# Mobile welding cobot cart

**Who and why**
- Fabrication shops with small batches and large steel workpieces.
- A welder pushes the station to the job, teaches a seam and starts it. Today the work has to travel to a fixed robot cell.

**What it is**
- A hand-pushed trolley with a six-axis collaborative arm and a complete MIG/MAG set, including wire and gas.

**Performance**
- Payload 5 kg, torch and bracket included; reach at least 800 mm.
- Joint speed 180°/s; repeatability within ±0.1 mm.
- Arm supply 48 V DC, about 260 W in use.
- Welding at 350 A, 60% duty, from 400 V three-phase, 15 kVA.

**Moving and placing**
- Through a 900 mm doorway with the arm folded.
- At most 240 kg, ready to weld.
- Must not tip with the arm stretched out and loaded.
- Arm and wire feed can also work up to 2.5 m from the trolley, on bare steel.

**Safety and surroundings**
- The arm holds its load when power fails. A stop button goes with the operator.
- Indoor workshop with spatter and grinding dust.

**Must fit**
- Tool flange ISO 9409-1-50-4-M6.
- Arm foot: four M8 on a 132 mm circle, as on customers' tables.
- 15 kg wire spool, 300 mm, ISO 544; Euro central torch connector.
- Gas cylinder 140 mm across and 975 mm tall, without its valve.

**Business**
- 300 stations a year; middle of the market.
- The maker is a metalworking and machine-building shop. Tooling money is short, so a dedicated tool must pay back in small runs. Assembly is by hand.

**Design reasoning**

**Where the arm stands**

Two needs pull against each other. The station must pass a 900 mm door, and it must stay upright with 5 kg at the end of a stretched arm. The arm also has to leave the trolley, so its mounting must release without a fixture for each job.

I first consider the arm on top, above the welding set. With its pedestal it weighs about 32 kg. Lifting that from a deck at 180 mm to a shelf at 961 mm raises the whole station's centre of gravity by 32 × 0.78 / 210 = 0.12 m, and someone must then lift the arm down from chest height. So it goes at the front, on a low platform. Its 32 kg still take two people, so a bow handle stands on each of the two sides of the pedestal's plate that the magnets' levers leave free. Most of the weight lies above them, so each lifter's other hand must steady the folded arm. The power source stands behind it, the feeder on a shelf above that, and the gas cylinder at the rear.

The arm's axis lies 139 mm ahead of the front castors' swivels, and the wheels can trail 34 mm further back, so I check forward tipping about a line 173 mm behind the axis. I take the 22 kg arm at half its reach, the payload at 1.2 m from that line and 10 kg of pedestal: 22 × 0.63 + 5 × 1.2 + 10 × 0.17 = 22 kg·m. The cylinder alone gives back 19 × 0.95 = 18 kg·m, and the inverter, transformer and choke add 8. That is 26 against 22 with the feeder lifted off, before counting the frame, most of which lies behind the line. A cylinder beside the source would lose much of this, so it stays at the back.

For the mounting, bolts would tie the arm to prepared tables. I use four switchable magnets of 1350 N under a 15 mm aluminium plate, 262 mm square. On a 208 mm pitch, two of them resist tilting with 2 × 1350 × 0.208 = 562 N·m, against a joint's peak of 150. Twisting is closer: at a friction of 0.2, 4 × 1350 × 0.2 × 0.154 = 166 N·m. Paint and dirt act on that number, so it needs a test, on the platform's own plate. When the brake stops a swinging arm, the gear's losses help it, and the foot can see up to 150 / 0.72 = 208 N·m, which these magnets miss by 42. A slip can swing the torch at someone, so it takes stronger, heavier magnets, sized by that test, and a thicker platform if 8 mm can't carry their flux.

The magnets need thick steel. The deck is 3 mm sheet, which has three eighths of the flux section of an 8 mm plate. The platform is therefore a separate flat 8 mm plate, 380 × 660 mm, on 5 mm skirts and two square tubes, butt-welded to the deck.

**A frame for saw and laser**

The frame is mild steel S235: 40 × 40 × 2 mm tube, laser-cut sheet and MIG welds, powder-coated as one piece. At 300 a year this needs jigs but no dies. Its square tubes ask for straight saw cuts, and for a vent hole in each one that is welded shut. Four swivel castors carry 120 kg each. If the trolley rocks on two of them, each sees 223 / 2 = 112 kg, cables included, if they share it evenly. An arm stretched over one corner loads that castor more, so the corner loads must be weighed, and castors that see over 120 kg replaced by stronger ones. Only the front pair has brakes, whose pedals stand out past the platform.

The rack's posts leave 639 mm between them lengthwise, so the 518 mm source slides in from the side and is bolted down through rubber feet. Two straps draw the cylinder into notched cradles, and a shoe on the deck holds its foot.

**What the joints must hold**

The links are 425 and 395 mm, and the wrist adds 102 mm, which makes a reach of 922 mm. With the arm level and 5 kg on top of the torch and bracket, I estimate 122 N·m at the shoulder and 13 N·m at the first wrist joint. Taking 1.6 kg of torch and bracket out again, as the brief counts them in the payload, saves about 1.6 × 9.81 × 0.92 = 14 N·m: 108 remain.

At 100:1, 180°/s means 3000 rpm at the motor. A 50:1 reducer would need 122 / (50 × 0.72) = 3.4 N·m from it, twice what a motor of this size gives. So base, shoulder and elbow share one cartridge: a 1.6 N·m frameless motor and a size 25 strain-wave reducer, rated at 1.6 × 100 × 0.72 = 115 N·m. The reducer itself bears a mean of 140 and peaks of 204. The three wrists share a smaller one with a size 14 reducer, rated at 10 N·m and used up to 28. Each reducer's crossed-roller bearing carries the link.

The spring-applied brakes hold through the gear: 1.5 × 100 = 150 N·m on the large joints and 0.4 × 100 = 40 on the small.

An encoder on the motor alone would miss the reducer's wind-up. A thin tube therefore runs back from the output through the hollow motor shaft and turns a second encoder ring beside the first. On the large joints its 19 bits resolve 2π × 922 / 2¹⁹ = 0.011 mm at full reach. The same tube keeps the wires off the fast shaft.

Two cartridge sizes mean 900 of each a year. That suits sand-cast A356 housings, machined on their seats, with turned aluminium cans and flanges and ground steel shafts. The large caps are die-cast aluminium, because each cools a driver through a bar and two gap pads. The small caps and all the trim rings are moulded.

Links meet in a spigot and rim with radial screws under a rubber band. A bolted flange would need a collar outside the tube. At the large joints, 150 N·m on a 49 mm radius puts about 306 N on each of ten M4 screws. The upper arm is turned from heavy aluminium tube, 90 mm outside and 82 inside at its waist.

At the tool end a waisted acetal grip insulates the torch from the arm, so that welding current can't cross the bearings. An investment-cast crank carries the torch to one side.

**Current, wire and gas**

350 A at 60% duty is 350 × √0.6 = 271 A RMS. To the feeder, and back from the work, it runs in 50 mm² welding cable, which bears 285 A when laid out in free air. The torch hose splits it over three 16 mm² cores, about 90 A each. The mains side takes 15,000 / (√3 × 400) = 22 A, through a 25 A breaker.

A feeder inside the source would need a torch cable long enough for remote work, with all its drag on the arm. I make the feeder a separate unit that lifts off four pins. Its welding cable is 3.8 m long and the arm's cable 4.6 m, both coiled when parked. The torch hose lies outside the arm, in one clip behind the elbow, because it wouldn't pass the 14 mm bore of the large joints. Inside the arm, loose silicone wires and one twisted pair run from driver to driver.

**Building and servicing it**

The frame is welded and coated first. Each joint is closed on the bench up to its driver board, with shims setting the encoders' 0.4 mm air gap. The arm then grows from the foot outward, with wires threaded at each step. Once the tool end is on, slit grommets are snapped round the wires and the caps go on; three screws open a driver. The source is finished outside the trolley. Feeder, cylinder and torch follow, then the joint zeros, a stop test and a sample weld.

**Check against the brief**

- Payload 5 kg: not yet shown at the shoulder. With the load centred at the flange I estimate 108 N·m against 115, without the torch hose that hangs on the arm. The 7 N·m left would let the load's centre lie 140 mm further out, but the hose takes its share first. Arm and hose must be weighed; if they come to more than 115, the links must get lighter or the motor stronger. The first wrist joint works at or above its 10 N·m rating; to be tested warm. Its reducer bears a mean of 14, at the price of life; if that works out too short, this joint needs the next size in a larger housing, whose added weight comes off the shoulder's 7 N·m.
- Reach: met, 922 mm. On the trolley, rack and torch hose take away part of the joints' travel, and limits are in software only.
- Speed: met for one axis at a time. The 14 A fuse gives all axes 670 W, too little for two large joints at rated torque and full speed, so the controller has to plan such moves slower.
- Repeatability, 260 W in use, dust and spatter: to be tested.
- Welding output: the breaker suits it. The welding cables have 5% in hand in free air and less when coiled or sleeved; their heating must be measured as parked, and they need a larger section if they run too hot. Duty to be tested.
- Doorway: met, 790 mm over the brake pedals.
- Mass: 210 kg and about 13 kg of cables, by estimate. That leaves 17 kg for heavier magnets, a thicker platform, the feeder's second handle and its longer bundle; to be weighed with them.
- Tipping: met by calculation forward, with the arm at rest; a tilt test must cover the sides and hard stops.
- Work at 2.5 m: missed by the feeder. Laid on the floor, the arm's cable gets about 2.8 m straight ahead of the platform and the 3.2 m return lead about 2.7 m; with a turn less in their coils they would end at 2.2 and 1.9 m. The feeder's bundle falls short ahead, its gas hose at about 1.9 m. It needs at least 0.6 m more, and a place to hang it has to be worked out, because its coils already crowd the upright.
- Holding without power: met by calculation, 150 N·m against 122 and 40 against 13.
- Stop button: met, on a 5.6 m lead. With the arm 2.5 m ahead, down, along the floor and up to the hand takes 0.75 + 0.83 + 2.5 + 1 = 5.1 m, which a lead of 4.3 m would miss by 0.8 m.
- Flange, foot, spool, torch connector and cylinder: met.
- Cost: not costed, nor is it shown that the die for the large caps and the moulds pay back in small runs; that sum comes before any tool is ordered.

Two weak spots remain. At the ends of the wrists' travel the torch hose may bend too tightly; its bend there has to be worked out, and the hose lengthened or the software limits drawn in. And the feeder weighs about 31 kg with a full spool, so the spool should come off before one person carries it. That will be skipped, so two people must be able to carry it, which its one handle misses. This stands almost over the full feeder's centre of gravity, and a second one would take little of the load. The two must stand on either side of that point, and their places have to be worked out.

Not yet in the model:
- Release waits for the magnets and the platform's thickness, the feeder's longer bundle and its pair of handles, the wrist reducer's life and the shoulder's load.

design.py (build123d, millimetres) builds the pieces and their assembly, and ends with product, the parts list, where each made piece names the folder of its shop programs. Its other words: bodies: what moves as one, the first standing still; joins: how the copies of a body hold; joints: a tree, each at 0 in the pose drawn; stops: copies that meet at the end of a range; couples: gears, screws, belts and cables; springs: their two ends; order: each copy with the way it comes from, and how far; show: about six seconds of the product at work; bends: pressed aside as the other moves; yearly: how many are made in a year; spec: the ratings, loads, sizes and flows of such a product; drives: what moves each axis; tools: tool points with their payload; harnesses: wires and cables with their ends, holds and runs, cut to length. Part 1 of 5:

FILE: design.py
"""Mobile welding cobot cart: a six-axis 5 kg arm on a magnetic pedestal, with its MIG/MAG set, on a steel trolley."""
import math
from collections import defaultdict, namedtuple
from functools import cache
from types import SimpleNamespace as Sizes

from build123d import *


ADD, CUT = Mode.ADD, Mode.SUBTRACT
X, Y, Z = Vector(1, 0, 0), Vector(0, 1, 0), Vector(0, 0, 1)

# ---------------------------------------------------------------- fits and threads
PLAY = 0.04  # comes off the shaft of a pilot or a bonded seat
SPIGOT_PLAY = 0.06  # comes off the spigots between links
DRAW = 0.1  # a spigot's threads lie this much nearer its shoulder than the rim's countersinks, so that the screws draw the rim tight
LEAD = 0.5  # lead-in chamfer
PITCH = {2.5: 0.45, 3: 0.5, 4: 0.7, 5: 0.8, 6: 1, 8: 1.25, 10: 1.5, 12: 1, 20: 1.5, 32: 1.5, 48: 3}
CLEAR = {2.5: 2.9, 3: 3.4, 4: 4.5, 5: 5.5, 6: 6.6, 8: 9, 10: 11}
CAP_HEAD = {3: 5.5, 4: 7, 5: 8.5, 6: 10, 8: 13}  # ISO 4762
CAP_KEY = {3: 2.5, 4: 3, 5: 4, 6: 5, 8: 6}
LOW_KEY = {2.5: 1.5, 3: 2, 4: 2.5, 6: 4}  # ISO 7380 and ISO 10642
TAPPER = ("TAPPING", 4.2, 9.5)
SUNK = 0.25  # countersunk heads lie this far under a round face

# ---------------------------------------------------------------- arm
SHOULDER_HEIGHT, UPPER_ARM, FOREARM, FLANGE_REACH = 152, 425, 395, 100
AXES = ["base", "shoulder", "elbow", "wrist 1", "wrist 2", "wrist 3"]
POSE = [10, 10, -97, 38, -69, -12]  # from the middle of each range
TRAVEL = [175, 175, 160, 175, 175, 175]
RATIO, JOINT_SPEED, PAYLOAD = 100, 180, 5

# Links and joints meet in a spigot and a rim, clocked by a pin in a slot, with radial screws under a rubber band
WIDE = Sizes(name="Wide", spigot=98, bore=84, rim=105, length=10.5, band=108, band_width=11, screw=4, screw_length=10, count=10, pin=(4, 10))
MIDDLE = Sizes(name="Grey", spigot=80, bore=66, rim=87, length=10.5, band=98, band_width=16, screw=4, screw_length=10, count=10, pin=(4, 10))
NARROW = Sizes(name="Narrow", spigot=69, bore=57, rim=75, length=8, band=77, band_width=8.5, screw=3, screw_length=8, count=8, pin=(3, 8))
SPIGOT_GAP, SEAM_GAP, GEAR_PILOT, SPRING_ROOM, SHAFT_FLAT = 0.5, 1.4, 1.5, 0.6, 0.4
SEAM_PLAY = 0.4  # between the seam ring and the output flange; the lengths that set it add up to 0.3 at worst
ENCODER_CHIP, ENCODER_AIR = 0.9, 0.4  # between the board and the rings
RING_SHIM, WAVE_GAP = 0.7, 0.7  # under the output's encoder ring; between the wave generator and the bearing plate
BOARD_THICK, CAP_WALL, CAP_ROOT, RING_THICK = 1.6, 1.5, 0.5, 2.4
GASKET_FREE, GASKET_THICK, CAP_LIP = 1, 0.7, 0.8  # the cap's lip lands on the housing with the foam squeezed 30%
BAND_GRIP, SEAM_GRIP = 0.6, 0.1  # interference on the diameter
PIN_STEP = 1  # between a diamond pin's head and its shank
BRAKE_FLANGE, STANDOFF_STUD, STANDOFF_THREAD = 2, 6, 8
POST_ANGLES = (30, 150, 270)  # standoffs and cap screws
MOTOR_LEAD_ANGLE, BRAKE_LEAD_ANGLE, AXIS_PLUG_ANGLE, BRANCH_PLUG_ANGLE = 90, 185, 228, 320


def joint_sizes(**sizes):
    """A joint's sizes, with the levels along its axis: the branch is at z = 0, the output below and the cap above."""
    j = Sizes(**sizes)
    j.floor = -j.out + j.coupling.length + SPIGOT_GAP
    j.gear_face = j.floor + j.flange_thick
    j.end = j.gear_face + SEAM_GAP
    j.gear_ring = j.gear_face + j.screw + 1
    j.gear_top = j.gear_face + j.gear_length
    j.can_face = j.gear_top + j.plate_thick
    j.seat = j.can_face + j.can_flange
    j.front_bearing = j.gear_top + 1
    j.plate_top = j.front_bearing + j.bearing.width
    j.stator_foot = j.plate_top + 1.5
    j.stator_top = j.stator_foot + j.stator_length
    j.rear_bearing = j.stator_top + 2
    j.can_top = j.rear_bearing + j.bearing.width + 2
    j.brake_top = j.can_top + j.brake_length
    j.wave_foot = j.gear_top - 2 - j.wave_length
    j.gear_seal_top = j.front_bearing - 0.5
    j.boss_foot = j.gear_seal_top - j.gear_seal.width - 0.8
    j.wave_shoulder = j.boss_foot - WAVE_GAP
    j.groove_foot = j.wave_foot - j.clip.thick - 0.1
    j.nose_top = j.groove_foot - j.clip.collar - 1
    j.hub_top = j.gear_face + j.hub_length
    j.seal_foot = j.hub_top - j.seal.width
    j.shaft_foot = j.seal_foot + 0.5
    j.shaft_top = j.can_top + j.stub
    j.tube_shoulder = j.shaft_top + 1
    j.ring_foot = j.tube_shoulder + j.steady.width
    j.encoder_top = j.ring_foot + 2.5
    j.board = j.encoder_top + ENCODER_AIR + ENCODER_CHIP
    j.post_top = j.can_top + BRAKE_FLANGE + j.post
    j.cap = j.top + GASKET_THICK
    return j


# The reducers are of the long high-torque type. Size 25 bears a mean of 140 N m and peaks of 204; size 14, 14 and 36.
# Rated torques: 1.6 N m of the large motor x 100 x 0.72; the small reducer's own 10 N m.
# Each encoder ring carries a master and a nonius track, which differ by one pole pair, so that its chip knows the angle at power-up.
# master and nonius are the tracks' diameters; the fields of such fine poles die out within 2 mm, short of the other ring's chip.
LARGE = joint_sizes(
    name="Large", coupling=WIDE, pin_angle=0, d=116, wall=4, blend=4, branch=64, out=76, top=62, skirt=110, seat_thick=11,
    flange_thick=5, hub_d=40, hub_length=13, out_d=84, out_circle=68, out_screw=5, out_screw_length=12, out_count=8,
    gear_size=25, gear_d=107, gear_length=34, gear_pilot=74, spline_d=64, wave_length=12, circle=96, screw=4, screw_length=45, count=12,
    plate_thick=3, can_flange=4, can_d=86, stator_d=76, stator_length=27, rotor_d=46, rotor_bore=30,
    bearing=Sizes(number=6805, bore=25, d=37, width=7, inner=28.8), shaft_end=24, shaft_bore=19, stub=10, tube_d=18, tube_wall=2,
    steady=Sizes(number=6703, bore=17, d=23, width=4, inner=18.8), seal=Sizes(bore=22, d=28, width=4),
    gear_seal=Sizes(bore=25, d=32, width=4), clip=Sizes(groove=22.9, thick=1.2, collar=1.7, back=3, lug=4.4),
    brake_d=69, brake_length=13, post=16, post_r=38.5, lead_r=33.5, lead_hole=7,
    motor_ring=Sizes(d=56, chip="iC-MU", pairs=64, master=52.15, nonius=44.95, bits=20),
    output_ring=Sizes(d=34, chip="iC-MU150", pairs=32, master=30.56, nonius=23.36, bits=19),
    board_d=92, board_hole=12, bundle=6.4, plug_r=36, ring_bore=96, cap_screw=3, cap_screw_r=53,
    watts=500, brake_torque=1.5, rated=115, peak=150, grams=Sizes(ring=720, output=490, wave=160, stator=640, rotor=165, brake=330, disc=30, track=36, race=11, clip=1.8, shim=0.22, pin=0.6))
SMALL = joint_sizes(
    name="Small", coupling=NARROW, pin_angle=180, d=80, wall=3.5, blend=4, branch=45, out=57, top=49, skirt=75, seat_thick=8,
    flange_thick=4, hub_d=28, hub_length=9, out_d=54, out_circle=44, out_screw=3, out_screw_length=10, out_count=8,
    gear_size=14, gear_d=70, gear_length=23.5, gear_pilot=48, spline_d=38, wave_length=8, circle=64, screw=3, screw_length=30, count=8,
    plate_thick=2, can_flange=3, can_d=57, stator_d=50, stator_length=15, rotor_d=29, rotor_bore=20,
    bearing=Sizes(number=6803, bore=17, d=26, width=5, inner=19.9), shaft_end=16, shaft_bore=12, stub=9, tube_d=11, tube_wall=1.5,
    steady=Sizes(number=6700, bore=10, d=15, width=4, inner=11.6), seal=Sizes(bore=15, d=21, width=3),
    gear_seal=Sizes(bore=17, d=23, width=3), clip=Sizes(groove=15.2, thick=1, collar=1.2, back=2.2, lug=3.7),
    brake_d=42, brake_length=9, post=15, post_r=25.5, lead_r=22, lead_hole=5,
    motor_ring=Sizes(d=44, chip="iC-MU200", pairs=32, master=40.74, nonius=32.74, bits=19),
    output_ring=Sizes(d=25, chip="iC-MU150", pairs=16, master=15.28, nonius=22.48, bits=18),
    board_d=63, board_hole=8, bundle=4.6, plug_r=25.5, ring_bore=65, cap_screw=2.5, cap_screw_r=36.2,
    watts=100, brake_torque=0.4, rated=10, peak=28, grams=Sizes(ring=240, output=150, wave=48, stator=150, rotor=35, brake=95, disc=12, track=24, race=4, clip=0.7, shim=0.13, pin=0.3))
JOINTS = [LARGE] * 3 + [SMALL] * 3
# Over the large drivers' bridge; a pad is length, width and free thickness, and is squeezed by a fifth
HEAT_BAR = Sizes(y=21.5, thick=12, half=26, ear=4, foot=7, fet_y=23.5, fet_height=1, low_pad=(38, 7, 1.5), top_pad=(50, 12, 3), squeezed=0.8)
ELBOW = Sizes(bend=60, reach=118, end_d=90, wall=4.5)
UPPER_TUBE = Sizes(length=UPPER_ARM - 2 * LARGE.branch, waist=90, bore=82, flare=64)
FORE_TUBE = Sizes(length=FOREARM - ELBOW.reach - SMALL.branch, root=82, bore=68, flare=42)
FOOT = Sizes(d=149, thick=12, circle=132, height=SHOULDER_HEIGHT - LARGE.out, room=100, socket_z=36)
# Tool flange to ISO 9409-1-50-4-M6
TOOL = Sizes(length=FLANGE_REACH - SMALL.out, d=76, rim=63, circle=50, recess=31.5, recess_depth=6, dowel=6, light=4, light_play=0.2, light_z=-2.3, shoulder=74, floor=-28,
             board_d=50, post_r=20, post=5, button_z=-13, button_angles=(-40, -110), socket_angle=10, led_r=22, led_angles=(50, 130, 205, 290))

# ---------------------------------------------------------------- torch and its bracket, below the tool flange
ADAPTER = Sizes(d=66, thick=14, boss=34, boss_length=18, screw_z=-23)
DOWEL_SLOT = Sizes(length=8, width=TOOL.dowel + PLAY, depth=6)  # along the adapter's radius: the pilot centres it, and the flange's dowel only clocks it
GRIP = Sizes(end=-115, neck=52, belly=63, circle=36, bore=20, screw_r=29)
DISC = Sizes(d=66, thick=18, blend=8, counterbore=12)
CRANK = Sizes(width=18, depth=18, out=98, end=-228, knee=16, edge=2)
CLAMP = Sizes(z=-214, height=28, width=63, bore=32, gap=1, screw_y=26.5, foot_pitch=14, cheek=11, sole=24, ear=8.5, wall=4.5, blend=5.5)
HOLDER = Sizes(x=82, eye=31, r=65, clock=-45, skew=-35, saddle=48.2, screws=(-15, 15))
BOOT = Sizes(d=37, bore=34, depth=44, cores=28, ball=43, ball_z=78, floor=12, tilt=38, turn=222)  # the kink guards at both ends of the torch cable
TORCH = Sizes(x=122, top=-222, cone=-256, collar=11, neck_d=16, knee=-325, bend=45, bend_r=60, neck=80, nozzle=72, nozzle_d=18)

# ---------------------------------------------------------------- cart
DECK = Sizes(rear=-1220, front=-195, width=520, top=180, t=3, hem=127)
PLATFORM = Sizes(length=380, width=660, top=DECK.top, t=8, apron=5, stringer=35)
TUBE, TUBE_WALL, TUBE_CORNER = 40, 2, 4
RACK = Sizes(rear=-885, front=-166, width=340, top=961, lip=30, t=2)
POST_Y = (RACK.width - TUBE) / 2
UPRIGHT = Sizes(x=-957, top=1198)
HANDLE = Sizes(d=25, wall=2, bend=55, x=-1174, top=1180, loop_top=1075, loop_foot=850, loop_out=117.5, loop_tip=5, loop_slope=15, loop_bend=70)
CASTER = Sizes(wheel=84, tread=30, trail=34, plate=(96, 80), holes=(76, 60), bar=100, t=10, rear=(-1166, 216), front=(-139, 280), rear_swivel=180, front_swivel=90)
CYLINDER = Sizes(d=140, x=-1118, y=-40, height=975)
CRADLE = Sizes(levels=(1078, 298), t=5)
STRAP = Sizes(width=25, t=1.5, rise=16, ply_gap=0.3, buckle=(40, 32, 14), tail=48)
SHOE = Sizes(t=15, width=14, play=2, mouth=116, turn=-40)
REGULATOR = Sizes(x=-1055, z=1040, plate=(190, 60), t=4, pitch=36, port=42, port_z=34)
MAGNET = Sizes(width=58, back=47, body=90, head=17, pitch=(208, 228), screws=(-18, -37), lever=52, lever_t=4, lever_angle=70)
PEDESTAL = Sizes(x=0, y=-58, turn=-40, thick=15, side=262, corner=25)
LIFT = Sizes(x=112, d=20, span=128, height=45, bend=20, sunk=9)  # the pedestal's handles

# ---------------------------------------------------------------- welding set
SHEET, LIP, PILOT_HOLE, SCREW_HOLE, SOCKET_HOLE = 1.5, 24, 3.3, 4.6, 20.4
CURRENT_SOCKET = Sizes(hole=31, key=4, key_r=18, face=18, back=7, shank=20)
TORCH_SOCKET = Sizes(hole=44, screws=(-32, 32), flange=4, face=22, shank=25)
MAINS_GLAND = Sizes(thread=32, shank=11, height=36)
SOURCE = Sizes(x=-521, length=518, width=320, height=523, feet=15)
LOUVRE = Sizes(length=84, width=5.5, height=2.5, pitch=8, rows=25, columns=(53, 165), first=127)
CONTROLLER = Sizes(x=-576, y=10, size=(210, 245, 66), sockets=(-68, -2))
SUPPLY = Sizes(x=-586, y=50, size=(190, 160, 52))
INTERFACE = Sizes(x=-200, z=392, size=(106, 216, 52))
FEEDER = Sizes(rear=-645, front=-255, case=215, near=-140, width=230, rail=25, rails=(-600, -300), t=2, eave=312, slope=8, door_top=52, visor=12)
WIRE_Y, WIRE_Z = 72, 92  # the wire's line, from the feeder's near lower edge
SPOOL = Sizes(x=-398, z=217, d=300, width=103, bore=50.5, hub=50, shoulder=56, cover=326, half=70, wall=3, draft=2, corner=20, throat_edge=6, root=2, rings=(44, 76, 104, 124))
LID_HINGE = Sizes(rise=13, knuckle=6, ribs=(9, 27), rib=2.6, play=0.3, pin=(4, 65), swing=211.3)
CATCH = Sizes(angle=215, t=0.4, width=14, lug=27.5, lug_y=9.3, screw=11, pin=(3, 20), pin_out=3.5, pin_z=23.5)
BULKHEAD_THICK, STAND_THICK, LATCH_TRAVEL = 2, 4, 7
CARRY = Sizes(x=-262, z=365, end=13, grip=34, neck=29, leg=32, depth=26, knee=331, foot=235, foot_slope=10, wall=3, draft=1, edge=5, eye=6)
HANDLE_POST = Sizes(x=-238, top=325, bolts=(255, 303))
FEEDER_PIN = (8, 45)
STAND_RIB = Sizes(x=30, depth=30, sill=22)
ROLL = Sizes(d=37, pitch=56, x=-118, pinion=24, play=0.1, level=19)  # the gears are of module 1, with as many teeth as d and pinion
ARM_PIVOT, ADJUSTER_PIVOT, ARM_TOP = Vector(56, 22), Vector(0, 10, ROLL.level), 48


# ================================================================ features
Bore = namedtuple("Bore", "at along d depth tap tap_depth sink ream counter", defaults=(0, 0, 0, 0, ()))


def polar(r, angle, z=0):
    return Vector(r * math.cos(math.radians(angle)), r * math.sin(math.radians(angle)), z)


def spaced(count):
    return [(k + 0.5) * 360 / count for k in range(count)]


def corners(dx, dy, x=0, y=0):
    return [(x + a * dx / 2, y + b * dy / 2) for a in (-1, 1) for b in (-1, 1)]


def frame(origin, z, x=None):
    return Location(Plane(origin, x_dir=x, z_dir=z))


def point(place, *p):
    return (place * Pos(Vector(*p))).position


def way(place, v):
    return point(place, v) - place.position


def outline(points, plane=Plane.XY):
    """A sketch through corners; a third number rounds that corner, or chamfers it if negative."""
    with BuildSketch(mode=Mode.PRIVATE) as sketch:
        with BuildLine():
            Polyline([p[:2] for p in points], close=True)
        make_face()
        for u, v, size in (p for p in points if len(p) == 3):
            corner = sketch.vertices().sort_by_distance((u, v, 0))[0]
            fillet(corner, size) if size > 0 else chamfer(corner, -size)
    return plane * sketch.face()


def turned(points, mode=ADD, at=Location()):
    """Revolves (radius, z) corners about the z axis of a frame."""
    revolve(at * outline(points, Plane.XZ), Axis(at.position, way(at, Z)), mode=mode)


def slab(points, thickness, plane=Plane.XY, mode=ADD):
    extrude(outline(points, plane), thickness, dir=plane.z_dir, mode=mode)


def block(x0, x1, y0, y1, z0, z1, r=0, mode=ADD):
    slab([(x, y, r) if r else (x, y) for x, y in ((x0, y0), (x1, y0), (x1, y1), (x0, y1))], z1 - z0, Plane.XY.offset(z0), mode)


def rod(d, at, along, length, mode=ADD):
    with Locations(frame(at, along)):
        Cylinder(d / 2, length, align=(Align.CENTER, Align.CENTER, Align.MIN), mode=mode)


def ring(d, bore, z0, z1, mode=ADD):
    turned([(bore / 2, z0), (d / 2, z0), (d / 2, z1), (bore / 2, z1)], mode)


def hexagon(flats, z0, z1, mode=ADD):
    slab([tuple(polar(flats / math.sqrt(3), 60 * k))[:2] for k in range(6)], z1 - z0, Plane.XY.offset(z0), mode)


def tapped(at, along, size, depth, through=False):
    """A tapped hole; a blind one is drilled three pitches deeper than its thread."""
    pitch = PITCH[size]
    if through:
        depth += 2 * pitch
    return Bore(Vector(at), along, round(size - pitch + 0.001, 2 if size < 3 else 1), depth + (1.6 if through else 3) * pitch, size, depth)


def reamed(at, along, d, depth):
    """A through hole for a dowel."""
    return Bore(Vector(at), along, d - 0.2, depth + 1.5, tap_depth=depth + 0.7, ream=d)


def drill(bores):
    """Cuts holes as their tools leave them: point, thread, countersink and counterbore."""
    tools, air = [], 0.2
    for b in bores:
        r = b.d / 2
        mouth = (b.tap or b.ream or b.d) / 2
        side = [(0, b.depth + 0.6 * r), (r, b.depth)]
        if mouth > r:
            side += [(r, b.tap_depth), (mouth, b.tap_depth)]
        if b.sink:
            side += [(mouth, b.sink / 2 - mouth), (b.sink / 2 + air, -air)]
        elif b.counter:
            side += [(mouth, b.counter[1]), (b.counter[0] / 2, b.counter[1]), (b.counter[0] / 2, -air)]
        else:
            side += [(mouth, -air)]
        tools.append(frame(b.at, b.along) * Rot(0, 0, 35) * revolve(outline(side + [(0, -air)], Plane.XZ), Axis.Z, mode=Mode.PRIVATE))
    add(tools, mode=CUT)


def pierce(place, seats, d, reach=7):
    """Holes through a sheet that lies at place, under the screws or sockets that sit at seats."""
    with Locations([place.inverse() * seat for seat in seats]):
        Cylinder(d / 2, 2 * reach, mode=CUT)


def folded(points, t, flanges, radius=None):
    """A sheet on z = 0 with edges folded up at a radius of t, unless given. flanges: {edge: (outside length, angle, inset at both ends)}."""
    points, outside = [Vector(*p) for p in points], t + (radius or t)
    runs = [(b - a).normalized() for a, b in zip(points, points[1:] + points[:1])]
    backs = [outside * math.tan(math.radians(flanges[k][1] / 2)) if k in flanges else 0 for k in range(len(points))]
    flat = [p + (runs[k] * backs[k - 1] - runs[k - 1] * backs[k]) / runs[k - 1].cross(runs[k]).Z for k, p in enumerate(points)]
    slab([(p.X, p.Y) for p in flat], t)
    for k, (length, angle, inset) in flanges.items():
        a, b = flat[k] + runs[k] * inset, flat[(k + 1) % len(flat)] - runs[k] * inset
        centre, leg = Vector(0, outside), polar(length - backs[k], angle)
        outer, inner = centre + polar(outside, angle - 90), centre + polar(outside - t, angle - 90)
        with BuildSketch(Plane(a, x_dir=runs[k].cross(Z), z_dir=-runs[k]), mode=Mode.PRIVATE) as section:
            with BuildLine():
                CenterArc(centre, outside, -90, angle)
                Polyline(outer, outer + leg, inner + leg, inner)
                CenterArc(centre, outside - t, -90, angle)
                Line((0, t), (0, 0))
            make_face()
        extrude(section.sketch, (b - a).length, dir=runs[k])


def rectangle(x0, x1, y0, y1):
    """Edges 0 to 3 lie at y0, x1, y1 and x0."""
    return [(x0, y0), (x1, y0), (x1, y1), (x0, y1)]


def centred(length, width):
    return rectangle(-length / 2, length / 2, -width / 2, width / 2)


def bent(points, radius, d, bore=0):
    with BuildLine(mode=Mode.PRIVATE) as path:
        FilletPolyline(*points, radius=radius)
    with BuildSketch(Plane(points[0], z_dir=Vector(points[1]) - Vector(points[0])), mode=Mode.PRIVATE) as section:
        Circle(d / 2)
        if bore:
            Circle(bore / 2, mode=CUT)
    sweep(section.sketch, path.wire())


# ================================================================ standard parts
@cache
def make_screw(standard, d, length):
    r = d / 2
    with BuildPart() as screw:
        if standard == "ISO4762":
            turned([(0, -length), (r, -length, -0.12 * d), (r, 0), (CAP_HEAD[d] / 2, 0), (CAP_HEAD[d] / 2, d, -0.08 * d), (0, d)])
            hexagon(CAP_KEY[d], 0.45 * d, d, CUT)
        elif standard == "ISO10642":
            turned([(0, -length), (r, -length, -0.1 * d), (r, -0.62 * d), (1.12 * d, 0), (0, 0)])
            hexagon(LOW_KEY[d], -0.44 * d, 0, CUT)
        elif standard == "ISO7380":
            turned([(0, -length), (r, -length, -0.12 * d), (r, 0), (0.94 * d, 0), (0.94 * d, 0.16 * d), (0.39 * d, 0.55 * d), (0, 0.55 * d)])
            hexagon(LOW_KEY[d], 0.2 * d, d, CUT)
        else:
            turned([(0, -length), (0.1 * d, -length), (r, 0.8 * d - length), (r, 0), (0.95 * d, 0), (0.95 * d, 0.83 * d, -0.34 * d), (0, 0.83 * d)])
            block(-r, r, -0.1 * d, 0.1 * d, 0.4 * d, d, mode=CUT)
            block(-0.1 * d, 0.1 * d, -r, r, 0.4 * d, d, mode=CUT)
    return screw.part


def make_earthing_screw():
    """The teeth under its flange cut through the coat and its thread bites bare steel, which bonds both sheets; teeth left off"""
    plain = make_screw(*TAPPER)
    with BuildPart() as part:
        add(plain)
        ring(10, 0, 0, 0.8)
    return part.part


def make_hinge_screw():
    r = TAPPER[1] / 2
    with BuildPart() as part:
        turned([(0, -13), (0.4, -13), (r, -9.6), (r, -r), (2 * r, 0), (0, 0)])
        block(-r, r, -0.4, 0.4, -1.6, 0, mode=CUT)
        block(-0.4, 0.4, -r, r, -1.6, 0, mode=CUT)
    return part.part


def nut(d, flats, height):
    with BuildPart() as part:
        hexagon(flats, 0, height)
        ring(d, 0, 0, height, CUT)
    return part.part


def standoff(length):
    with BuildPart() as part:
        hexagon(5.5, 0, length)
        ring(3, 0, -STANDOFF_STUD, 0)
        ring(3, 0, max(length - STANDOFF_THREAD, 0.8), length, CUT)
    return part.part


def make_dowel(d, length):
    with BuildPart() as part:
        turned([(0, 0), (d / 2, 0, -d / 12), (d / 2, length, -d / 12), (0, length)])
    return part.part


def make_diamond_pin(j):
    """Its shank sits in the output flange. Its head is shut in by the reducer, bears there on two lands, and is free toward the pilot."""
    d, length = j.coupling.pin
    shank = (d - PIN_STEP + 0.01) / 2
    with BuildPart() as part:
        turned([(0, 0), (shank, 0, -0.2), (shank, j.flange_thick), (d / 2, j.flange_thick), (d / 2, length, -d / 12), (0, length)])
        for side in (-1, 1):
            slab([(side * x * d, y * d) for x, y in ((0.07, -0.5), (0.42, 0), (0.07, 0.5), (0.6, 0.5), (0.6, -0.5))], length, Plane.XY.offset(j.flange_thick), CUT)
    return part.part


# ================================================================ couplings
def screw_level(c):
    return c.length / 2


def spigot_side(c, z):
    """Corners of a spigot that stands on a shoulder at z, from its root over to its bore."""
    r = (c.spigot - SPIGOT_PLAY) / 2
    return [(r, z), (r, z + c.length, -LEAD), (c.bore / 2, z + c.length)]


def spigot_holes(c, place, pin_angle=0):
    wall = (c.spigot - c.bore) / 2
    inward = lambda a: (point(place, polar(c.spigot / 2, a, screw_level(c))), way(place, -polar(1, a)))
    return [*(tapped(*inward(a), c.screw, wall, True) for a in spaced(c.count)), reamed(*inward(pin_angle), c.pin[0], wall)]


def rim_holes(c, place):
    sink = round(2.24 * c.screw + 2 * SUNK, 2)
    return [Bore(point(place, polar(c.rim / 2, a, screw_level(c) + DRAW)), way(place, -polar(1, a)), CLEAR[c.screw], (c.rim - c.spigot) / 2 + 1, sink=sink) for a in spaced(c.count)]


def slot_size(c):
    """Width and depth of the slot in a rim, on its +x side, that takes the spigot's pin."""
    return c.pin[0] + PLAY, screw_level(c) + c.pin[0] / 2 + 0.5


def rim_slot(c, z, inward=1):
    width, depth = slot_size(c)
    block(c.spigot / 2 - 1, c.rim / 2 + 1, -width / 2, width / 2, *sorted((z, z + inward * depth)), mode=CUT)


def band(c):
    edge, bore = (c.band - c.rim) / 4 if c is MIDDLE else 0.3, (c.rim - BAND_GRIP) / 2
    with BuildPart() as part:
        turned([(bore, 0), (c.band / 2, 0, -0.3), (c.band / 2, c.band_width, -edge), (bore, c.band_width)])
    return part.part


def make_wide_band():
    return band(WIDE)


def make_grey_band():
    return band(MIDDLE)


def make_narrow_band():
    return band(NARROW)


# ================================================================ joints
def branch_face(j):
    return Pos(j.branch, 0, 0) * Rot(0, 90, 0)


def housing_holes(j):
    return Sizes(
        gear=[tapped(polar(j.circle / 2, a, j.seat), Z, j.screw, j.seat_thick, True) for a in spaced(j.count)],
        cap=[tapped(polar(j.cap_screw_r, a, j.top), -Z, j.cap_screw, 8) for a in POST_ANGLES],
        branch=spigot_holes(j.coupling, branch_face(j), j.pin_angle),
        marks=[Bore(Vector(x, side * d / 2, z), Y * -side, 2, 0.3)  # those of two joints face each other across their seam at zero
               for x, d, z in ((0, j.d, j.end + 5), (j.branch - 3, j.coupling.band, 0)) for side in (-1, 1)])


@cache
def housing_skin(name):
    """Barrel and branch, blended where they meet."""
    j = LARGE if name == LARGE.name else SMALL
    with BuildPart() as skin:
        with Locations(Pos(0, 0, j.end) * Rot(0, 0, 180)):
            Cylinder(j.d / 2, j.top - j.end, align=(Align.CENTER, Align.CENTER, Align.MIN))
        with Locations(Rot(0, 90, 0)):
            Cylinder(j.coupling.band / 2, j.branch, align=(Align.CENTER, Align.CENTER, Align.MIN))
        fillet(skin.edges().filter_by(GeomType.BSPLINE), j.blend)
    return skin.part


def housing_room(j, stock=0):
    """The hollow of a housing, less the stock that is left on its seats."""
    c, inner, shelf = j.coupling, j.d / 2 - j.wall, j.seat + j.seat_thick
    with BuildPart() as room:
        neck = c.band / 2 - j.wall - 1
        turned([(0, 0), (neck, 0), (neck, j.branch - 7), (c.bore / 2, j.branch - 2), (c.bore / 2, j.branch + c.length + 5), (0, j.branch + c.length + 5)], at=Rot(0, 90, 0))
        ring(j.d + 1, 0, j.end - 5, shelf + 3, CUT)
        turned([(0, j.end - 5), (j.skirt / 2 - stock, j.end - 5), (j.skirt / 2 - stock, j.seat - stock, *[2] * bool(stock)), (j.can_d / 2 - stock, j.seat - stock, -LEAD),
                (j.can_d / 2 - stock, shelf), (inner, shelf, 2), (inner, j.top + 5), (0, j.top + 5)], at=Rot(0, 0, 90))
        boss = j.cap_screw / 2 + 2.2
        for a in POST_ANGLES:
            turned([(0, j.top - 16), (boss, j.top - 16, 3), (boss, j.top + stock), (0, j.top + stock)], CUT, Pos(polar(j.cap_screw_r, a)))
    return room.part


def housing(j):
    c, holes = j.coupling, housing_holes(j)
    skin, room = housing_skin(j.name), housing_room(j)
    with BuildPart() as part:
        add(skin)
        turned([(c.bore / 2 - 1, 0), *spigot_side(c, 0)[:2], (c.bore / 2 - 1, c.length)], at=branch_face(j))
        add(room, mode=CUT)
        drill(holes.gear + holes.cap + holes.branch + holes.marks)
    return part.part


def gear_holes(j, z, thickness):
    return [Bore(polar(j.circle / 2, a, z), Z, CLEAR[j.screw], thickness + 0.5) for a in spaced(j.count)]


def output_flange_holes(j):
    return Sizes(axial=[*(Bore(polar(j.out_circle / 2, a, j.gear_face), -Z, CLEAR[j.out_screw], j.flange_thick + 0.5) for a in spaced(j.out_count)),
                        reamed((j.out_circle / 2, 0, j.gear_face), -Z, j.coupling.pin[0] - PIN_STEP, j.flange_thick)],
                 radial=rim_holes(j.coupling, Pos(0, 0, -j.out)))


def output_flange(j):
    c, holes, hub = j.coupling, output_flange_holes(j), (j.hub_d - PLAY) / 2
    with BuildPart() as part:
        turned([(c.spigot / 2, -j.out, -LEAD), (c.rim / 2, -j.out), (c.rim / 2, j.floor), (c.band / 2, j.floor), (j.d / 2, j.gear_face - 1), (j.d / 2, j.gear_face),
                (hub, j.gear_face), (hub, j.hub_top, -LEAD), (j.seal.d / 2, j.hub_top, -LEAD), (j.seal.d / 2, j.seal_foot),
                (j.steady.bore / 2, j.seal_foot, -0.2), (j.steady.bore / 2, j.floor, -0.3), (c.spigot / 2, j.floor)])
        drill(holes.axial + holes.radial)
        rim_slot(c, -j.out)
    return part.part


def wire_tube(j):
    """Keeps the wires off the motor shaft, and brings the output's angle back to the encoder.
    It is bonded into the flange up to a shoulder; its far end runs in a bearing, which also centres it while the bond cures."""
    r, seat, journal, bore = j.tube_d / 2, (j.steady.bore - PLAY) / 2, j.steady.bore / 2, j.tube_d / 2 - j.tube_wall
    with BuildPart() as part:
        turned([(bore, j.floor, 0.5), (seat, j.floor, -0.3), (seat, j.seal_foot), (r, j.seal_foot), (r, j.tube_shoulder), (journal, j.tube_shoulder),
                (journal, j.ring_foot - 0.5), (seat, j.ring_foot), (seat, j.encoder_top, -0.3), (bore, j.encoder_top, 0.5)])
    return part.part


def lip_seal(seal):
    """Its back is at z = 0 and its lip faces the reducer's grease. The one on the motor shaft's nose keeps that out of the hollow shaft;
    the one on the front journal, out of the motor and the dry brake."""
    r, lip, w = seal.d / 2, seal.bore / 2 - 0.1, seal.width
    with BuildPart() as part:
        turned([(lip + 0.8, 0), (r, 0, -0.3), (r, w), (r - 1, w), (r - 1, 1), (lip + 1.3, 1), (lip + 0.7, w - 0.3), (lip, w - 0.8)])
    return part.part


def seam_ring(j):
    """A gap seal that keeps spatter off the lip seal of the reducer's bearing; the output flange keeps it from walking out of the skirt."""
    bore, seat = j.skirt / 2 - 2, (j.skirt + SEAM_GRIP) / 2
    with BuildPart() as part:
        turned([(bore, j.gear_face + SEAM_PLAY), (j.d / 2, j.gear_face + SEAM_PLAY), (j.d / 2, j.end), (seat, j.end), (seat, j.end + 2.5, -LEAD), (bore, j.end + 2.5)])
    return part.part


def bearing_plate(j):
    b, pilot, spigot, low = j.bearing, (j.gear_pilot - PLAY) / 2, (j.stator_d - PLAY) / 2, j.gear_top - GEAR_PILOT + 0.2
    seat, seal_floor = j.gear_seal.d / 2, j.gear_seal_top - j.gear_seal.width
    with BuildPart() as part:
        turned([(seat - 1.2, j.boss_foot), (seat + 1.5, j.boss_foot, -0.3), (seat + 1.5, low), (pilot, low, -0.3), (pilot, j.gear_top),
                (j.gear_d / 2, j.gear_top), (j.gear_d / 2, j.can_face), (spigot, j.can_face), (spigot, j.plate_top, -LEAD), (b.d / 2, j.plate_top, -0.3),
                (b.d / 2, j.front_bearing), (seat, j.front_bearing, -0.3), (seat, seal_floor), (seat - 1.2, seal_floor)])
        drill(gear_holes(j, j.gear_top, j.plate_thick))
    return part.part


def motor_can_holes(j):
    return [*(tapped(polar(j.post_r, a, j.can_top), -Z, 3, 5) for a in POST_ANGLES),
            Bore(polar(j.lead_r, MOTOR_LEAD_ANGLE, j.can_top), -Z, j.lead_hole, j.can_top - j.stator_top + 0.5)]


def motor_can(j):
    b, pilot, body, spring = j.bearing, (j.can_d - PLAY) / 2, j.can_d / 2 - 0.3, j.rear_bearing + j.bearing.width + SPRING_ROOM
    ledge = j.lead_r - j.lead_hole / 2 - 1.5
    with BuildPart() as part:
        turned([(j.stator_d / 2, j.can_face, -LEAD), (j.gear_d / 2, j.can_face), (j.gear_d / 2, j.seat), (pilot, j.seat), (pilot, j.seat + j.seat_thick), (body, j.seat + j.seat_thick + 1),
                (body, j.can_top, -LEAD), (b.d / 2 - 2, j.can_top), (b.d / 2 - 2, spring), (b.d / 2, spring), (b.d / 2, j.rear_bearing, -0.3),
                (ledge, j.rear_bearing), (ledge, j.stator_top), (j.stator_d / 2, j.stator_top)])
        drill(gear_holes(j, j.can_face, j.can_flange) + motor_can_holes(j))
    return part.part


def shaft_flats(j):
    """The stretches of the motor shaft with a flat: for the wave generator, and for the brake disc and encoder ring."""
    return [(j.nose_top, j.wave_shoulder), (j.can_top, j.shaft_top)]


def motor_shaft(j, stock=0, grooved=True):
    """The wave generator sits between a shoulder and a circlip. stock: what the lathe leaves on the journals and the seals' tracks for the grinder."""
    b, nose = j.bearing, j.seal.bore / 2 + stock
    end, journal, shoulder, seat = (j.shaft_end - PLAY) / 2, b.bore / 2 + 0.004 + stock, b.inner / 2 - 0.3, (j.rotor_bore - PLAY) / 2  # journals k5
    with BuildPart() as part:
        turned([(j.shaft_bore / 2, j.shaft_foot), (nose, j.shaft_foot, -LEAD), (nose, j.nose_top), (end, j.nose_top + 1),
                (end, j.wave_shoulder), (b.bore / 2 - 0.1, j.wave_shoulder), (journal, j.wave_shoulder + 0.8), (journal, j.plate_top), (shoulder, j.plate_top),
                (shoulder, j.stator_foot), (seat, j.stator_foot + 1), (seat, j.stator_top - 2), (seat + 1.5, j.stator_top - 2), (seat + 1.5, j.stator_top), (shoulder, j.stator_top),
                (shoulder, j.rear_bearing), (journal, j.rear_bearing), (journal, j.can_top - 1.5), (end, j.can_top - 0.5), (end, j.shaft_top, -0.3), (j.shaft_bore / 2, j.shaft_top)])
        for z0, z1 in shaft_flats(j):
            block(j.shaft_end / 2 - SHAFT_FLAT, j.shaft_end, -end, end, z0, z1, mode=CUT)
        if grooved:
            ring(j.shaft_end + 1, j.clip.groove - PLAY, j.groove_foot, j.wave_foot, CUT)
    return part.part


def circlip(j):
    """DIN 471, with its gap at the shaft's flat."""
    c = j.clip
    with BuildPart() as part:
        with BuildSketch():
            with Locations((-c.back / 4, 0)):
                Circle(c.groove / 2 + 0.75 * c.back)
            with Locations([polar((c.groove + c.lug) / 2 - 0.3, a) for a in (-20, 20)]):
                Circle(c.lug / 2 + 0.3)
                Circle(0.9, mode=CUT)
            Circle((c.groove - PLAY) / 2, mode=CUT)
            Polygon((0, 0), *(tuple(polar(c.groove, a))[:2] for a in (-12, 12)), align=None, mode=CUT)
        extrude(amount=c.thick)
    return part.part


def flatted_bore(j, z0, z1):
    with BuildSketch(Plane.XY.offset(z0), mode=Mode.PRIVATE) as bore:
        Circle(j.shaft_end / 2)
        with Locations((j.shaft_end - SHAFT_FLAT + PLAY / 2, 0)):
            Rectangle(j.shaft_end, j.shaft_end, mode=CUT)
    extrude(bore.sketch, z1 - z0, mode=CUT)


def gear_ring(j):
    """Circular spline and outer race of the crossed-roller bearing."""
    race, spline = j.out_d / 2 + 0.03, j.spline_d / 2 + 0.05
    with BuildPart() as part:
        turned([(race, j.gear_ring), (j.gear_d / 2, j.gear_ring), (j.gear_d / 2, j.gear_top, -LEAD), (j.gear_pilot / 2, j.gear_top, -LEAD), (j.gear_pilot / 2, j.gear_top - GEAR_PILOT),
                (spline, j.gear_top - GEAR_PILOT), (spline, j.hub_top + 0.05), (race, j.hub_top + 0.05)])
        drill(gear_holes(j, j.gear_ring, j.gear_top - j.gear_ring))
    return part.part


def gear_output_holes(j):
    depth = j.out_screw_length - j.flange_thick + 1.5
    return [Bore(polar(j.out_circle / 2, a, j.gear_face), Z, j.out_screw, depth, j.out_screw, depth) for a in spaced(j.out_count)]


def gear_output(j):
    """Inner race and flexspline cup."""
    top, cup, (pin, pin_length) = j.hub_top, j.spline_d / 2, j.coupling.pin
    with BuildPart() as part:
        turned([(j.hub_d / 2, j.gear_face, -LEAD), (j.out_d / 2, j.gear_face, -LEAD), (j.out_d / 2, top), (cup, top), (cup, j.gear_top - 2), (cup - 0.8, j.gear_top - 2), (cup - 0.8, top),
                (j.hub_d / 2, top)])
        drill(gear_output_holes(j) + [Bore(Vector(j.out_circle / 2, 0, j.gear_face), Z, pin + PLAY / 2, pin_length - j.flange_thick + 1)])
    return part.part


def wave_generator(j):
    """Its hub is set back for the seal. The flat drives it, retaining compound fills the play, and shoulder and circlip take the reducer's thrust."""
    with BuildPart() as part:
        ring(j.spline_d - 1.7, 0, j.wave_foot, j.gear_top - 2)
        ring(j.gear_seal.d + 3 + 2 * WAVE_GAP, 0, j.wave_shoulder, j.gear_top, CUT)
        flatted_bore(j, j.wave_foot, j.gear_top)
    return part.part


def stator(j):
    """Potted stack with eighteen slots."""
    with BuildPart() as part:
        turned([(j.rotor_d / 2 + 0.5, j.stator_foot), ((j.stator_d - PLAY) / 2, j.stator_foot, -1), ((j.stator_d - PLAY) / 2, j.stator_top, -LEAD), (j.rotor_d / 2 + 0.5, j.stator_top)])
        with Locations((0, 0, j.stator_foot + j.stator_length / 2)), PolarLocations(j.rotor_d / 2 + 1, 18):
            Box(3, 1.2, j.stator_length, mode=CUT)
    return part.part


def rotor(j):
    with BuildPart() as part:
        turned([(j.rotor_bore / 2, j.stator_foot + 2), (j.rotor_d / 2, j.stator_foot + 2), (j.rotor_d / 2, j.stator_top - 2), (j.rotor_bore / 2, j.stator_top - 2, -LEAD)])
    return part.part


def raceway(b, play):
    return [(b.inner / 2 + play + rise, b.width / 2 + z) for rise, z in ((0, -0.6), (0.6, 0), (0, 0.6))]


def bearing_inner(b):
    with BuildPart() as part:
        turned([(b.bore / 2, 0, -0.3), (b.inner / 2, 0), *raceway(b, 0), (b.inner / 2, b.width), (b.bore / 2, b.width, -0.3)])
    return part.part


def bearing_outer(b):
    with BuildPart() as part:
        turned([(b.inner / 2 + 0.05, 0), (b.d / 2, 0, -0.3), (b.d / 2, b.width, -0.3), (b.inner / 2 + 0.05, b.width), *reversed(raceway(b, 0.05))])
    return part.part


def wave_spring(j):
    """2 mm high when free; drawn flat, at its fitted height"""
    with BuildPart() as part:
        ring(j.bearing.d - 0.8, j.bearing.d - 4, 0, SPRING_ROOM)
    return part.part


def brake(j):
    middle = j.can_top + BRAKE_FLANGE + 1
    with BuildPart() as part:
        ring(j.can_d - 1, j.shaft_end + 5, j.can_top, j.can_top + BRAKE_FLANGE)
        ring(j.brake_d, j.shaft_end + 5, j.can_top, j.brake_top)
        ring(j.brake_d - 11, 0, middle - 0.85, middle + 0.85, CUT)
        drill([Bore(polar(j.post_r, a, j.can_top), Z, CLEAR[3], BRAKE_FLANGE + 1) for a in POST_ANGLES])
        with BuildSketch(Plane.XY.offset(j.can_top)):
            with Locations(Rot(0, 0, MOTOR_LEAD_ANGLE) * Pos(j.lead_r + 5, 0)):
                SlotCenterToCenter(10, j.lead_hole)
        extrude(amount=j.brake_length, mode=CUT)
    return part.part


def brake_disc(j):
    middle = j.can_top + BRAKE_FLANGE + 1
    with BuildPart() as part:
        ring(j.shaft_end + 4, 0, j.can_top, middle + 1.5)
        ring(j.brake_d - 12, 0, middle - 0.75, middle + 0.75)
        flatted_bore(j, j.can_top, j.brake_top)
    return part.part


def motor_encoder_ring(j):
    """Its hub is bonded onto the shaft's flat with the web against the shaft's end, and holds the wire tube's bearing."""
    hub, seat, recess, foot, web, under = j.shaft_end / 2 + 2, j.steady.d / 2, j.motor_ring.nonius / 2 - 1.8, j.can_top + BRAKE_FLANGE + 3, j.shaft_top + 0.6, j.ring_foot - 1.5
    with BuildPart() as part:
        turned([(seat - 1, foot), (hub, foot), (hub, under), (j.motor_ring.d / 2, under), (j.motor_ring.d / 2, j.encoder_top), (recess, j.encoder_top), (recess, j.ring_foot),
                (seat, j.ring_foot, -0.3), (seat, web), (seat - 1, web)])
        flatted_bore(j, foot, j.shaft_top)
    return part.part


def output_encoder_ring(j):
    """Bonded onto the wire tube, where it holds its shim and the bearing's inner ring on the shoulder. The adhesive is of medium strength, so that a puller draws both rings off."""
    bore, under = j.steady.bore / 2, j.ring_foot + RING_SHIM
    with BuildPart() as part:
        turned([(bore, under, -0.2), (j.output_ring.d / 2, under), (j.output_ring.d / 2, j.encoder_top), (bore, j.encoder_top)])
    return part.part


def ring_shim(j):
    """Picked by depth gauge on the closed joint, so that both encoder rings lie level within 0.05."""
    with BuildPart() as part:
        ring(j.steady.bore + 1.5, j.steady.bore + PLAY, 0, RING_SHIM)
    return part.part


def make_board_shim():
    """A pack on each standoff, picked by depth gauge from the rings' face, sets the encoders' air gap within 0.1; drawn as one"""
    with BuildPart() as part:
        ring(6, 3.1, 0, LARGE.board - LARGE.post_top)
    return part.part


HEAT_BAR_UNDER = HEAT_BAR.fet_height + HEAT_BAR.squeezed * HEAT_BAR.low_pad[2]
HEAT_BAR_TOP = LARGE.cap + RING_THICK - LARGE.board - BOARD_THICK - HEAT_BAR.squeezed * HEAT_BAR.top_pad[2]


def heat_bar_holes():
    return [Bore(polar(LARGE.post_r, a), Z, CLEAR[3], HEAT_BAR.ear + 0.5) for a in POST_ANGLES[:2]]


def heat_bar_outline():
    h, x = HEAT_BAR, heat_bar_holes()[0].at.X
    half = [(h.half, HEAT_BAR_UNDER, 5), (x - h.foot / 2, 0), (x + h.foot / 2, 0), (x + h.foot / 2, h.ear), (h.half, h.ear, 4), (h.half, HEAT_BAR_TOP)]
    return half + [(-p[0], *p[1:]) for p in reversed(half)]


def make_heat_bar():
    """Stands on the board under two of its screws, and leads the bridge's heat through two gap pads into the cap."""
    with BuildPart() as part:
        slab(heat_bar_outline(), HEAT_BAR.thick, Plane.XZ.offset(-HEAT_BAR.y - HEAT_BAR.thick / 2))
        drill(heat_bar_holes())
    return part.part


def gap_pad(length, width, thick):
    with BuildPart() as part:
        slab(centred(length, width), thick)
    return part.part


def make_bridge_pad():
    return gap_pad(*HEAT_BAR.low_pad)


def make_cap_pad():
    return gap_pad(*HEAT_BAR.top_pad)


def wire_grommet(j):
    """Grips the wires where they come up through the board. It is slit, and is put round them once they are threaded."""
    r, bore = j.board_hole / 2, j.bundle / 2
    with BuildPart() as part:
        turned([(bore, -0.7, 0.5), (r + 0.7, -0.7), (r + 0.7, 0), (r, 0), (r, BOARD_THICK), (r + 1, BOARD_THICK), (r + 1, BOARD_THICK + 1.5), (bore, BOARD_THICK + 1.5, 1)])
        block(-r - 2, 0, -0.1, 0.1, -1, BOARD_THICK + 2, mode=CUT)
    return part.part


def grommet_spots(j):
    """The middle of the board for the axis's wires, and a notch in its edge for the branch's."""
    return [Vector(0, 0), Vector(j.board_d / 2 - j.board_hole / 3, 0)]


def round_board(d, post_r, hole=0, spots=()):
    with BuildPart() as part:
        with BuildSketch():
            Circle(d / 2)
            if hole:
                with Locations(spots):
                    Circle(hole / 2, mode=CUT)
            with Locations([polar(post_r, a) for a in POST_ANGLES]):
                Circle(1.6, mode=CUT)
        extrude(amount=BOARD_THICK)
    return part.part


def cap_screw_holes(j, z0, z1, d):
    for a in POST_ANGLES:
        rod(d, polar(j.cap_screw_r, a, z0), Z, z1 - z0, CUT)


def cap_gasket(j):
    with BuildPart() as part:
        ring(j.d - 2 * CAP_LIP - 0.4, j.ring_bore, 0, GASKET_FREE)
        cap_screw_holes(j, 0, GASKET_FREE, CLEAR[j.cap_screw])
    return part.part


def cap_holes(j):
    return [Bore(polar(j.cap_screw_r, a, CAP_WALL), -Z, CLEAR[j.cap_screw], CAP_WALL + 1) for a in POST_ANGLES]


def cap(j):
    """A flat dish whose crown lies level with the orange ring."""
    crown, top = j.ring_bore / 2 - CAP_ROOT, CAP_WALL + RING_THICK
    with BuildPart() as part:
        turned([(crown - CAP_WALL, 0), (j.d / 2 - CAP_LIP, 0), (j.d / 2 - CAP_LIP, -GASKET_THICK), (j.d / 2, -GASKET_THICK), (j.d / 2, CAP_WALL), (crown, CAP_WALL, CAP_ROOT),
                (crown, top, -0.3), (0, top), (0, RING_THICK), (crown - CAP_WALL, RING_THICK, CAP_ROOT)])
        drill(cap_holes(j))
    return part.part


def cap_ring(j):
    with BuildPart() as part:
        turned([(j.ring_bore / 2, 0), (j.d / 2, 0), (j.d / 2, RING_THICK, 0.8), (j.ring_bore / 2 + 0.1, RING_THICK)])
        cap_screw_holes(j, 0, RING_THICK, CLEAR[j.cap_screw])
        cap_screw_holes(j, RING_THICK / 2, RING_THICK, 2 * j.cap_screw + 0.1)
    return part.part


def make_large_housing():
    return housing(LARGE)


def make_large_output_flange():
    return output_flange(LARGE)


def make_large_wire_tube():
    return wire_tube(LARGE)


def make_large_seam_ring():
    return seam_ring(LARGE)


def make_large_bearing_plate():
    return bearing_plate(LARGE)


def make_large_motor_can():
    return motor_can(LARGE)


def make_large_motor_shaft():
    return motor_shaft(LARGE)


def make_large_gear_ring():
    return gear_ring(LARGE)


def make_large_gear_output():
    return gear_output(LARGE)


def make_large_wave_generator():
    return wave_generator(LARGE)


def make_large_stator():
    return stator(LARGE)


def make_large_rotor():
    return rotor(LARGE)


def make_large_bearing_inner():
    return bearing_inner(LARGE.bearing)


def make_large_bearing_outer():
    return bearing_outer(LARGE.bearing)


def make_large_tube_bearing_inner():
    return bearing_inner(LARGE.steady)


def make_large_tube_bearing_outer():
    return bearing_outer(LARGE.steady)


def make_large_shaft_seal():
    return lip_seal(LARGE.seal)

def make_large_gear_seal():
    return lip_seal(LARGE.gear_seal)


def make_large_circlip():
    return circlip(LARGE)


def make_large_ring_shim():
    return ring_shim(LARGE)


def make_large_wire_grommet():
    return wire_grommet(LARGE)


def make_large_wave_spring():
    return wave_spring(LARGE)


def make_large_brake():
    return brake(LARGE)


def make_large_brake_disc():
    return brake_disc(LARGE)


def make_large_motor_encoder_ring():
    return motor_encoder_ring(LARGE)


def make_large_output_encoder_ring():
    return output_encoder_ring(LARGE)


def make_large_cap_gasket():
    return cap_gasket(LARGE)


def make_large_cap():
    return cap(LARGE)


def make_large_cap_ring():
    return cap_ring(LARGE)


def make_large_driver_board():
    return round_board(LARGE.board_d, LARGE.post_r, LARGE.board_hole, grommet_spots(LARGE))


def make_large_standoff():
    return standoff(LARGE.post)


def make_small_housing():
    return housing(SMALL)


def make_small_output_flange():
    return output_flange(SMALL)


def make_small_wire_tube():
    return wire_tube(SMALL)


def make_small_seam_ring():
    return seam_ring(SMALL)


def make_small_bearing_plate():
    return bearing_plate(SMALL)


def make_small_motor_can():
    return motor_can(SMALL)


def make_small_motor_shaft():
    return motor_shaft(SMALL)


def make_small_gear_ring():
    return gear_ring(SMALL)


def make_small_gear_output():
    return gear_output(SMALL)


def make_small_wave_generator():
    return wave_generator(SMALL)


def make_small_stator():
    return stator(SMALL)


def make_small_rotor():
    return rotor(SMALL)


def make_small_bearing_inner():
    return bearing_inner(SMALL.bearing)


def make_small_bearing_outer():
    return bearing_outer(SMALL.bearing)


def make_small_tube_bearing_inner():
    return bearing_inner(SMALL.steady)


def make_small_tube_bearing_outer():
    return bearing_outer(SMALL.steady)


def make_small_shaft_seal():
    return lip_seal(SMALL.seal)


def make_small_gear_seal():
    return lip_seal(SMALL.gear_seal)


def make_small_circlip():
    return circlip(SMALL)


def make_small_ring_shim():
    return ring_shim(SMALL)


def make_small_wire_grommet():
    return wire_grommet(SMALL)


def make_small_wave_spring():
    return wave_spring(SMALL)


def make_small_brake():
    return brake(SMALL)


def make_small_brake_disc():
    return brake_disc(SMALL)


def make_small_motor_encoder_ring():
    return motor_encoder_ring(SMALL)


def make_small_output_encoder_ring():
    return output_encoder_ring(SMALL)


def make_small_cap_gasket():
    return cap_gasket(SMALL)


def make_small_cap():
    return cap(SMALL)


def make_small_cap_ring():
    return cap_ring(SMALL)


def make_small_driver_board():
    return round_board(SMALL.board_d, SMALL.post_r, SMALL.board_hole, grommet_spots(SMALL))


def make_small_standoff():
    return standoff(SMALL.post)


# ================================================================ links
def foot_holes():
    return Sizes(axial=[Bore(polar(FOOT.circle / 2, a), Z, CLEAR[8], FOOT.thick + 0.5) for a in spaced(4)],
                 radial=[*spigot_holes(WIDE, Pos(0, 0, FOOT.height)), tapped((LARGE.d / 2, 0, FOOT.socket_z), -X, 20, 9, True)])


def foot_inside():
    """The hollow stays as its core leaves it: corners from the spigot's bore downward."""
    return [(WIDE.bore / 2, FOOT.height - 4, 5), (FOOT.room / 2, FOOT.height - 14, 5), (FOOT.room / 2, 0)]


def make_foot():
    holes = foot_holes()
    with BuildPart() as part:
        turned([(FOOT.d / 2, 0, -LEAD), (FOOT.d / 2, FOOT.thick, -1), (LARGE.d / 2, FOOT.thick, 1), (LARGE.d / 2, FOOT.height - 20, 40), (WIDE.band / 2, FOOT.height),
                *spigot_side(WIDE, FOOT.height), *foot_inside()])
        drill(holes.axial + holes.radial)
    return part.part


def tube_holes(root, tip, length):
    return rim_holes(root, Location()) + rim_holes(tip, Pos(0, 0, length) * Rot(180, 0, 0))


def make_upper_arm_tube():
    c, t, seat = WIDE, UPPER_TUBE, WIDE.length + 1
    half = [(t.bore / 2, t.flare - 4), (c.spigot / 2, seat), (c.spigot / 2, 0, -LEAD), (c.rim / 2, 0), (c.rim / 2, c.band_width), (c.band / 2, c.band_width),
            (c.band / 2, 2 * c.band_width, 60), (t.waist / 2, t.flare, 200)]
    with BuildPart() as part:
        turned(half + [(p[0], t.length - p[1], *p[2:]) for p in reversed(half)])
        drill(tube_holes(c, c, t.length))
        rim_slot(c, 0)
        rim_slot(c, t.length, -1)
    return part.part


def elbow_faces():
    return Pos(0, 0, LARGE.branch), Pos(ELBOW.reach, 0, 0) * Rot(0, 90, 0)


def elbow_bend(wall):
    """The quarter turn from the elbow joint to the forearm, narrowing as it goes."""
    steps = 8
    with BuildPart() as bend:
        for k in range(steps + 1):
            turn, ease = math.pi / 2 * k / steps, (1 - math.cos(math.pi * k / steps)) / 2
            centre = (ELBOW.bend * (1 - math.cos(turn)), 0, ELBOW.bend * (1 - math.sin(turn)))
            with BuildSketch(Plane(centre, x_dir=(math.cos(turn), 0, math.sin(turn)), z_dir=(math.sin(turn), 0, -math.cos(turn)))):
                Circle((WIDE.band + (ELBOW.end_d - WIDE.band) * ease) / 2 - wall)
        loft()
    return bend.part


def elbow_ends():
    """Coupling, face, outside diameter and straight length of each end."""
    return zip((WIDE, MIDDLE), elbow_faces(), (WIDE.band, ELBOW.end_d), (LARGE.branch - ELBOW.bend, ELBOW.reach - ELBOW.bend))


def elbow_inside(c, d, straight):
    inner = d / 2 - ELBOW.wall
    return [*([(c.bore / 2, -3), (inner, -10)] if straight > 10 else [(c.bore / 2, -1)]), (inner, -straight)]


HOLDER_SEAT = Rot(HOLDER.clock, 0, 0) * frame((HOLDER.x, 0, 0), X, -Z)


def elbow_holes():
    return [*(hole for c, face, _, _ in elbow_ends() for hole in spigot_holes(c, face)),
            *(tapped(point(HOLDER_SEAT, ELBOW.end_d / 2, 0, z), way(HOLDER_SEAT, -X), 4, ELBOW.wall, True) for z in HOLDER.screws)]


def make_elbow():
    skin, room = elbow_bend(0), elbow_bend(ELBOW.wall)
    with BuildPart() as part:
        add(skin)
        add(room, mode=CUT)
        for c, face, d, straight in elbow_ends():
            turned([(d / 2, -straight), (d / 2, 0), *spigot_side(c, 0), *elbow_inside(c, d, straight)], at=face)
        drill(elbow_holes())
    return part.part


def make_forearm_tube():
    a, b, t = MIDDLE, NARROW, FORE_TUBE
    neck = t.length - b.band_width
    with BuildPart() as part:
        turned([(t.bore / 2, t.flare + 20), (a.spigot / 2, a.length + 1), (a.spigot / 2, 0, -LEAD), (a.rim / 2, 0), (a.rim / 2, a.band_width), (ELBOW.end_d / 2, a.band_width),
                (ELBOW.end_d / 2, a.band_width + 6, 20), (t.root / 2, t.flare, 80), (b.band / 2, neck), (b.rim / 2, neck), (b.rim / 2, t.length),
                (b.spigot / 2, t.length, -LEAD), (b.spigot / 2, neck - 0.5), (t.bore / 2, neck - 1.5)])
        drill(tube_holes(a, b, t.length))
        rim_slot(a, 0)
        rim_slot(b, t.length, -1)
    return part.part


# ================================================================ tool end
def tool_body_holes():
    face, wall = -TOOL.length, (TOOL.d - NARROW.bore) / 2
    side = lambda a, size: tapped(polar(TOOL.d / 2, a, TOOL.button_z), -polar(1, a), size, wall, True)
    return Sizes(
        flange=[*(tapped(polar(TOOL.circle / 2, a, face), Z, 6, 9) for a in spaced(4)), Bore(polar(TOOL.circle / 2, 0, face), Z, 5.8, 8, tap_depth=7, ream=TOOL.dowel)],
        posts=[tapped(polar(TOOL.post_r, a, TOOL.floor), -Z, 3, 7) for a in POST_ANGLES],
        radial=[*spigot_holes(NARROW, Location()), *(side(a, 12) for a in (*TOOL.button_angles, TOOL.socket_angle)),
                *(Bore(polar(TOOL.shoulder / 2, a, TOOL.light_z), -polar(1, a), 3.1, 9) for a in TOOL.led_angles)])


def make_tool_body():
    """The wrist's rim is drawn onto the metal shoulder inside the light ring."""
    holes, face, spigot, shoulder = tool_body_holes(), -TOOL.length, spigot_side(NARROW, 0), (TOOL.shoulder - TOOL.light_play) / 2
    with BuildPart() as part:
        turned([(0, face + TOOL.recess_depth), (TOOL.recess / 2, face + TOOL.recess_depth), (TOOL.recess / 2, face, -LEAD), (TOOL.rim / 2, face, -LEAD), (TOOL.rim / 2, face + 6.5),
                (TOOL.d / 2, face + 6.5, -2), (TOOL.d / 2, -TOOL.light), (shoulder, -TOOL.light), (shoulder, 0), *spigot, (NARROW.bore / 2, TOOL.floor), (0, TOOL.floor)])
        drill(holes.flange + holes.posts + holes.radial)
    return part.part


def make_light_ring():
    """Bedded in clear silicone; it stands clear of the wrist's rim and carries no load."""
    bore, high = TOOL.shoulder / 2, TOOL.light - TOOL.light_play
    with BuildPart() as part:
        turned([(bore, 0, -LEAD), (NARROW.band / 2, 0, -0.3), (NARROW.band / 2, high, -0.3), (bore, high)])
    return part.part


def make_light_pipe():
    """From a lamp on the tool board out to the light ring"""
    with BuildPart() as part:
        bent([(TOOL.led_r, 0, TOOL.floor + TOOL.post + BOARD_THICK + 2), (TOOL.led_r, 0, TOOL.light_z), (TOOL.shoulder / 2 - 0.5, 0, TOOL.light_z)], 5, 3)
    return part.part


def make_tool_board():
    return round_board(TOOL.board_d, TOOL.post_r)


def make_tool_standoff():
    return standoff(TOOL.post)


def make_wrist_button():
    with BuildPart() as part:
        turned([(0, -9), (6, -9), (6, 0), (7, 0), (7, 1.5, -0.8), (4.8, 1.5), (4.8, 0.8), (4.4, 0.8), (4.4, 1.8, 0.5), (0, 1.8)])
    return part.part


def make_tool_socket():
    with BuildPart() as part:
        turned([(0, -9), (6, -9), (6, 0), (7.5, 0), (7.5, 2.5), (6, 2.5), (6, 10, -LEAD), (4.2, 10), (4.2, 4), (0, 4)])
    return part.part


# ================================================================ torch holder, from the tool flange's face downward
def grip_screw_seats():
    return [frame(polar(GRIP.screw_r, a, ADAPTER.screw_z), polar(1, a)) for a in (0, 90, 180, 270)]
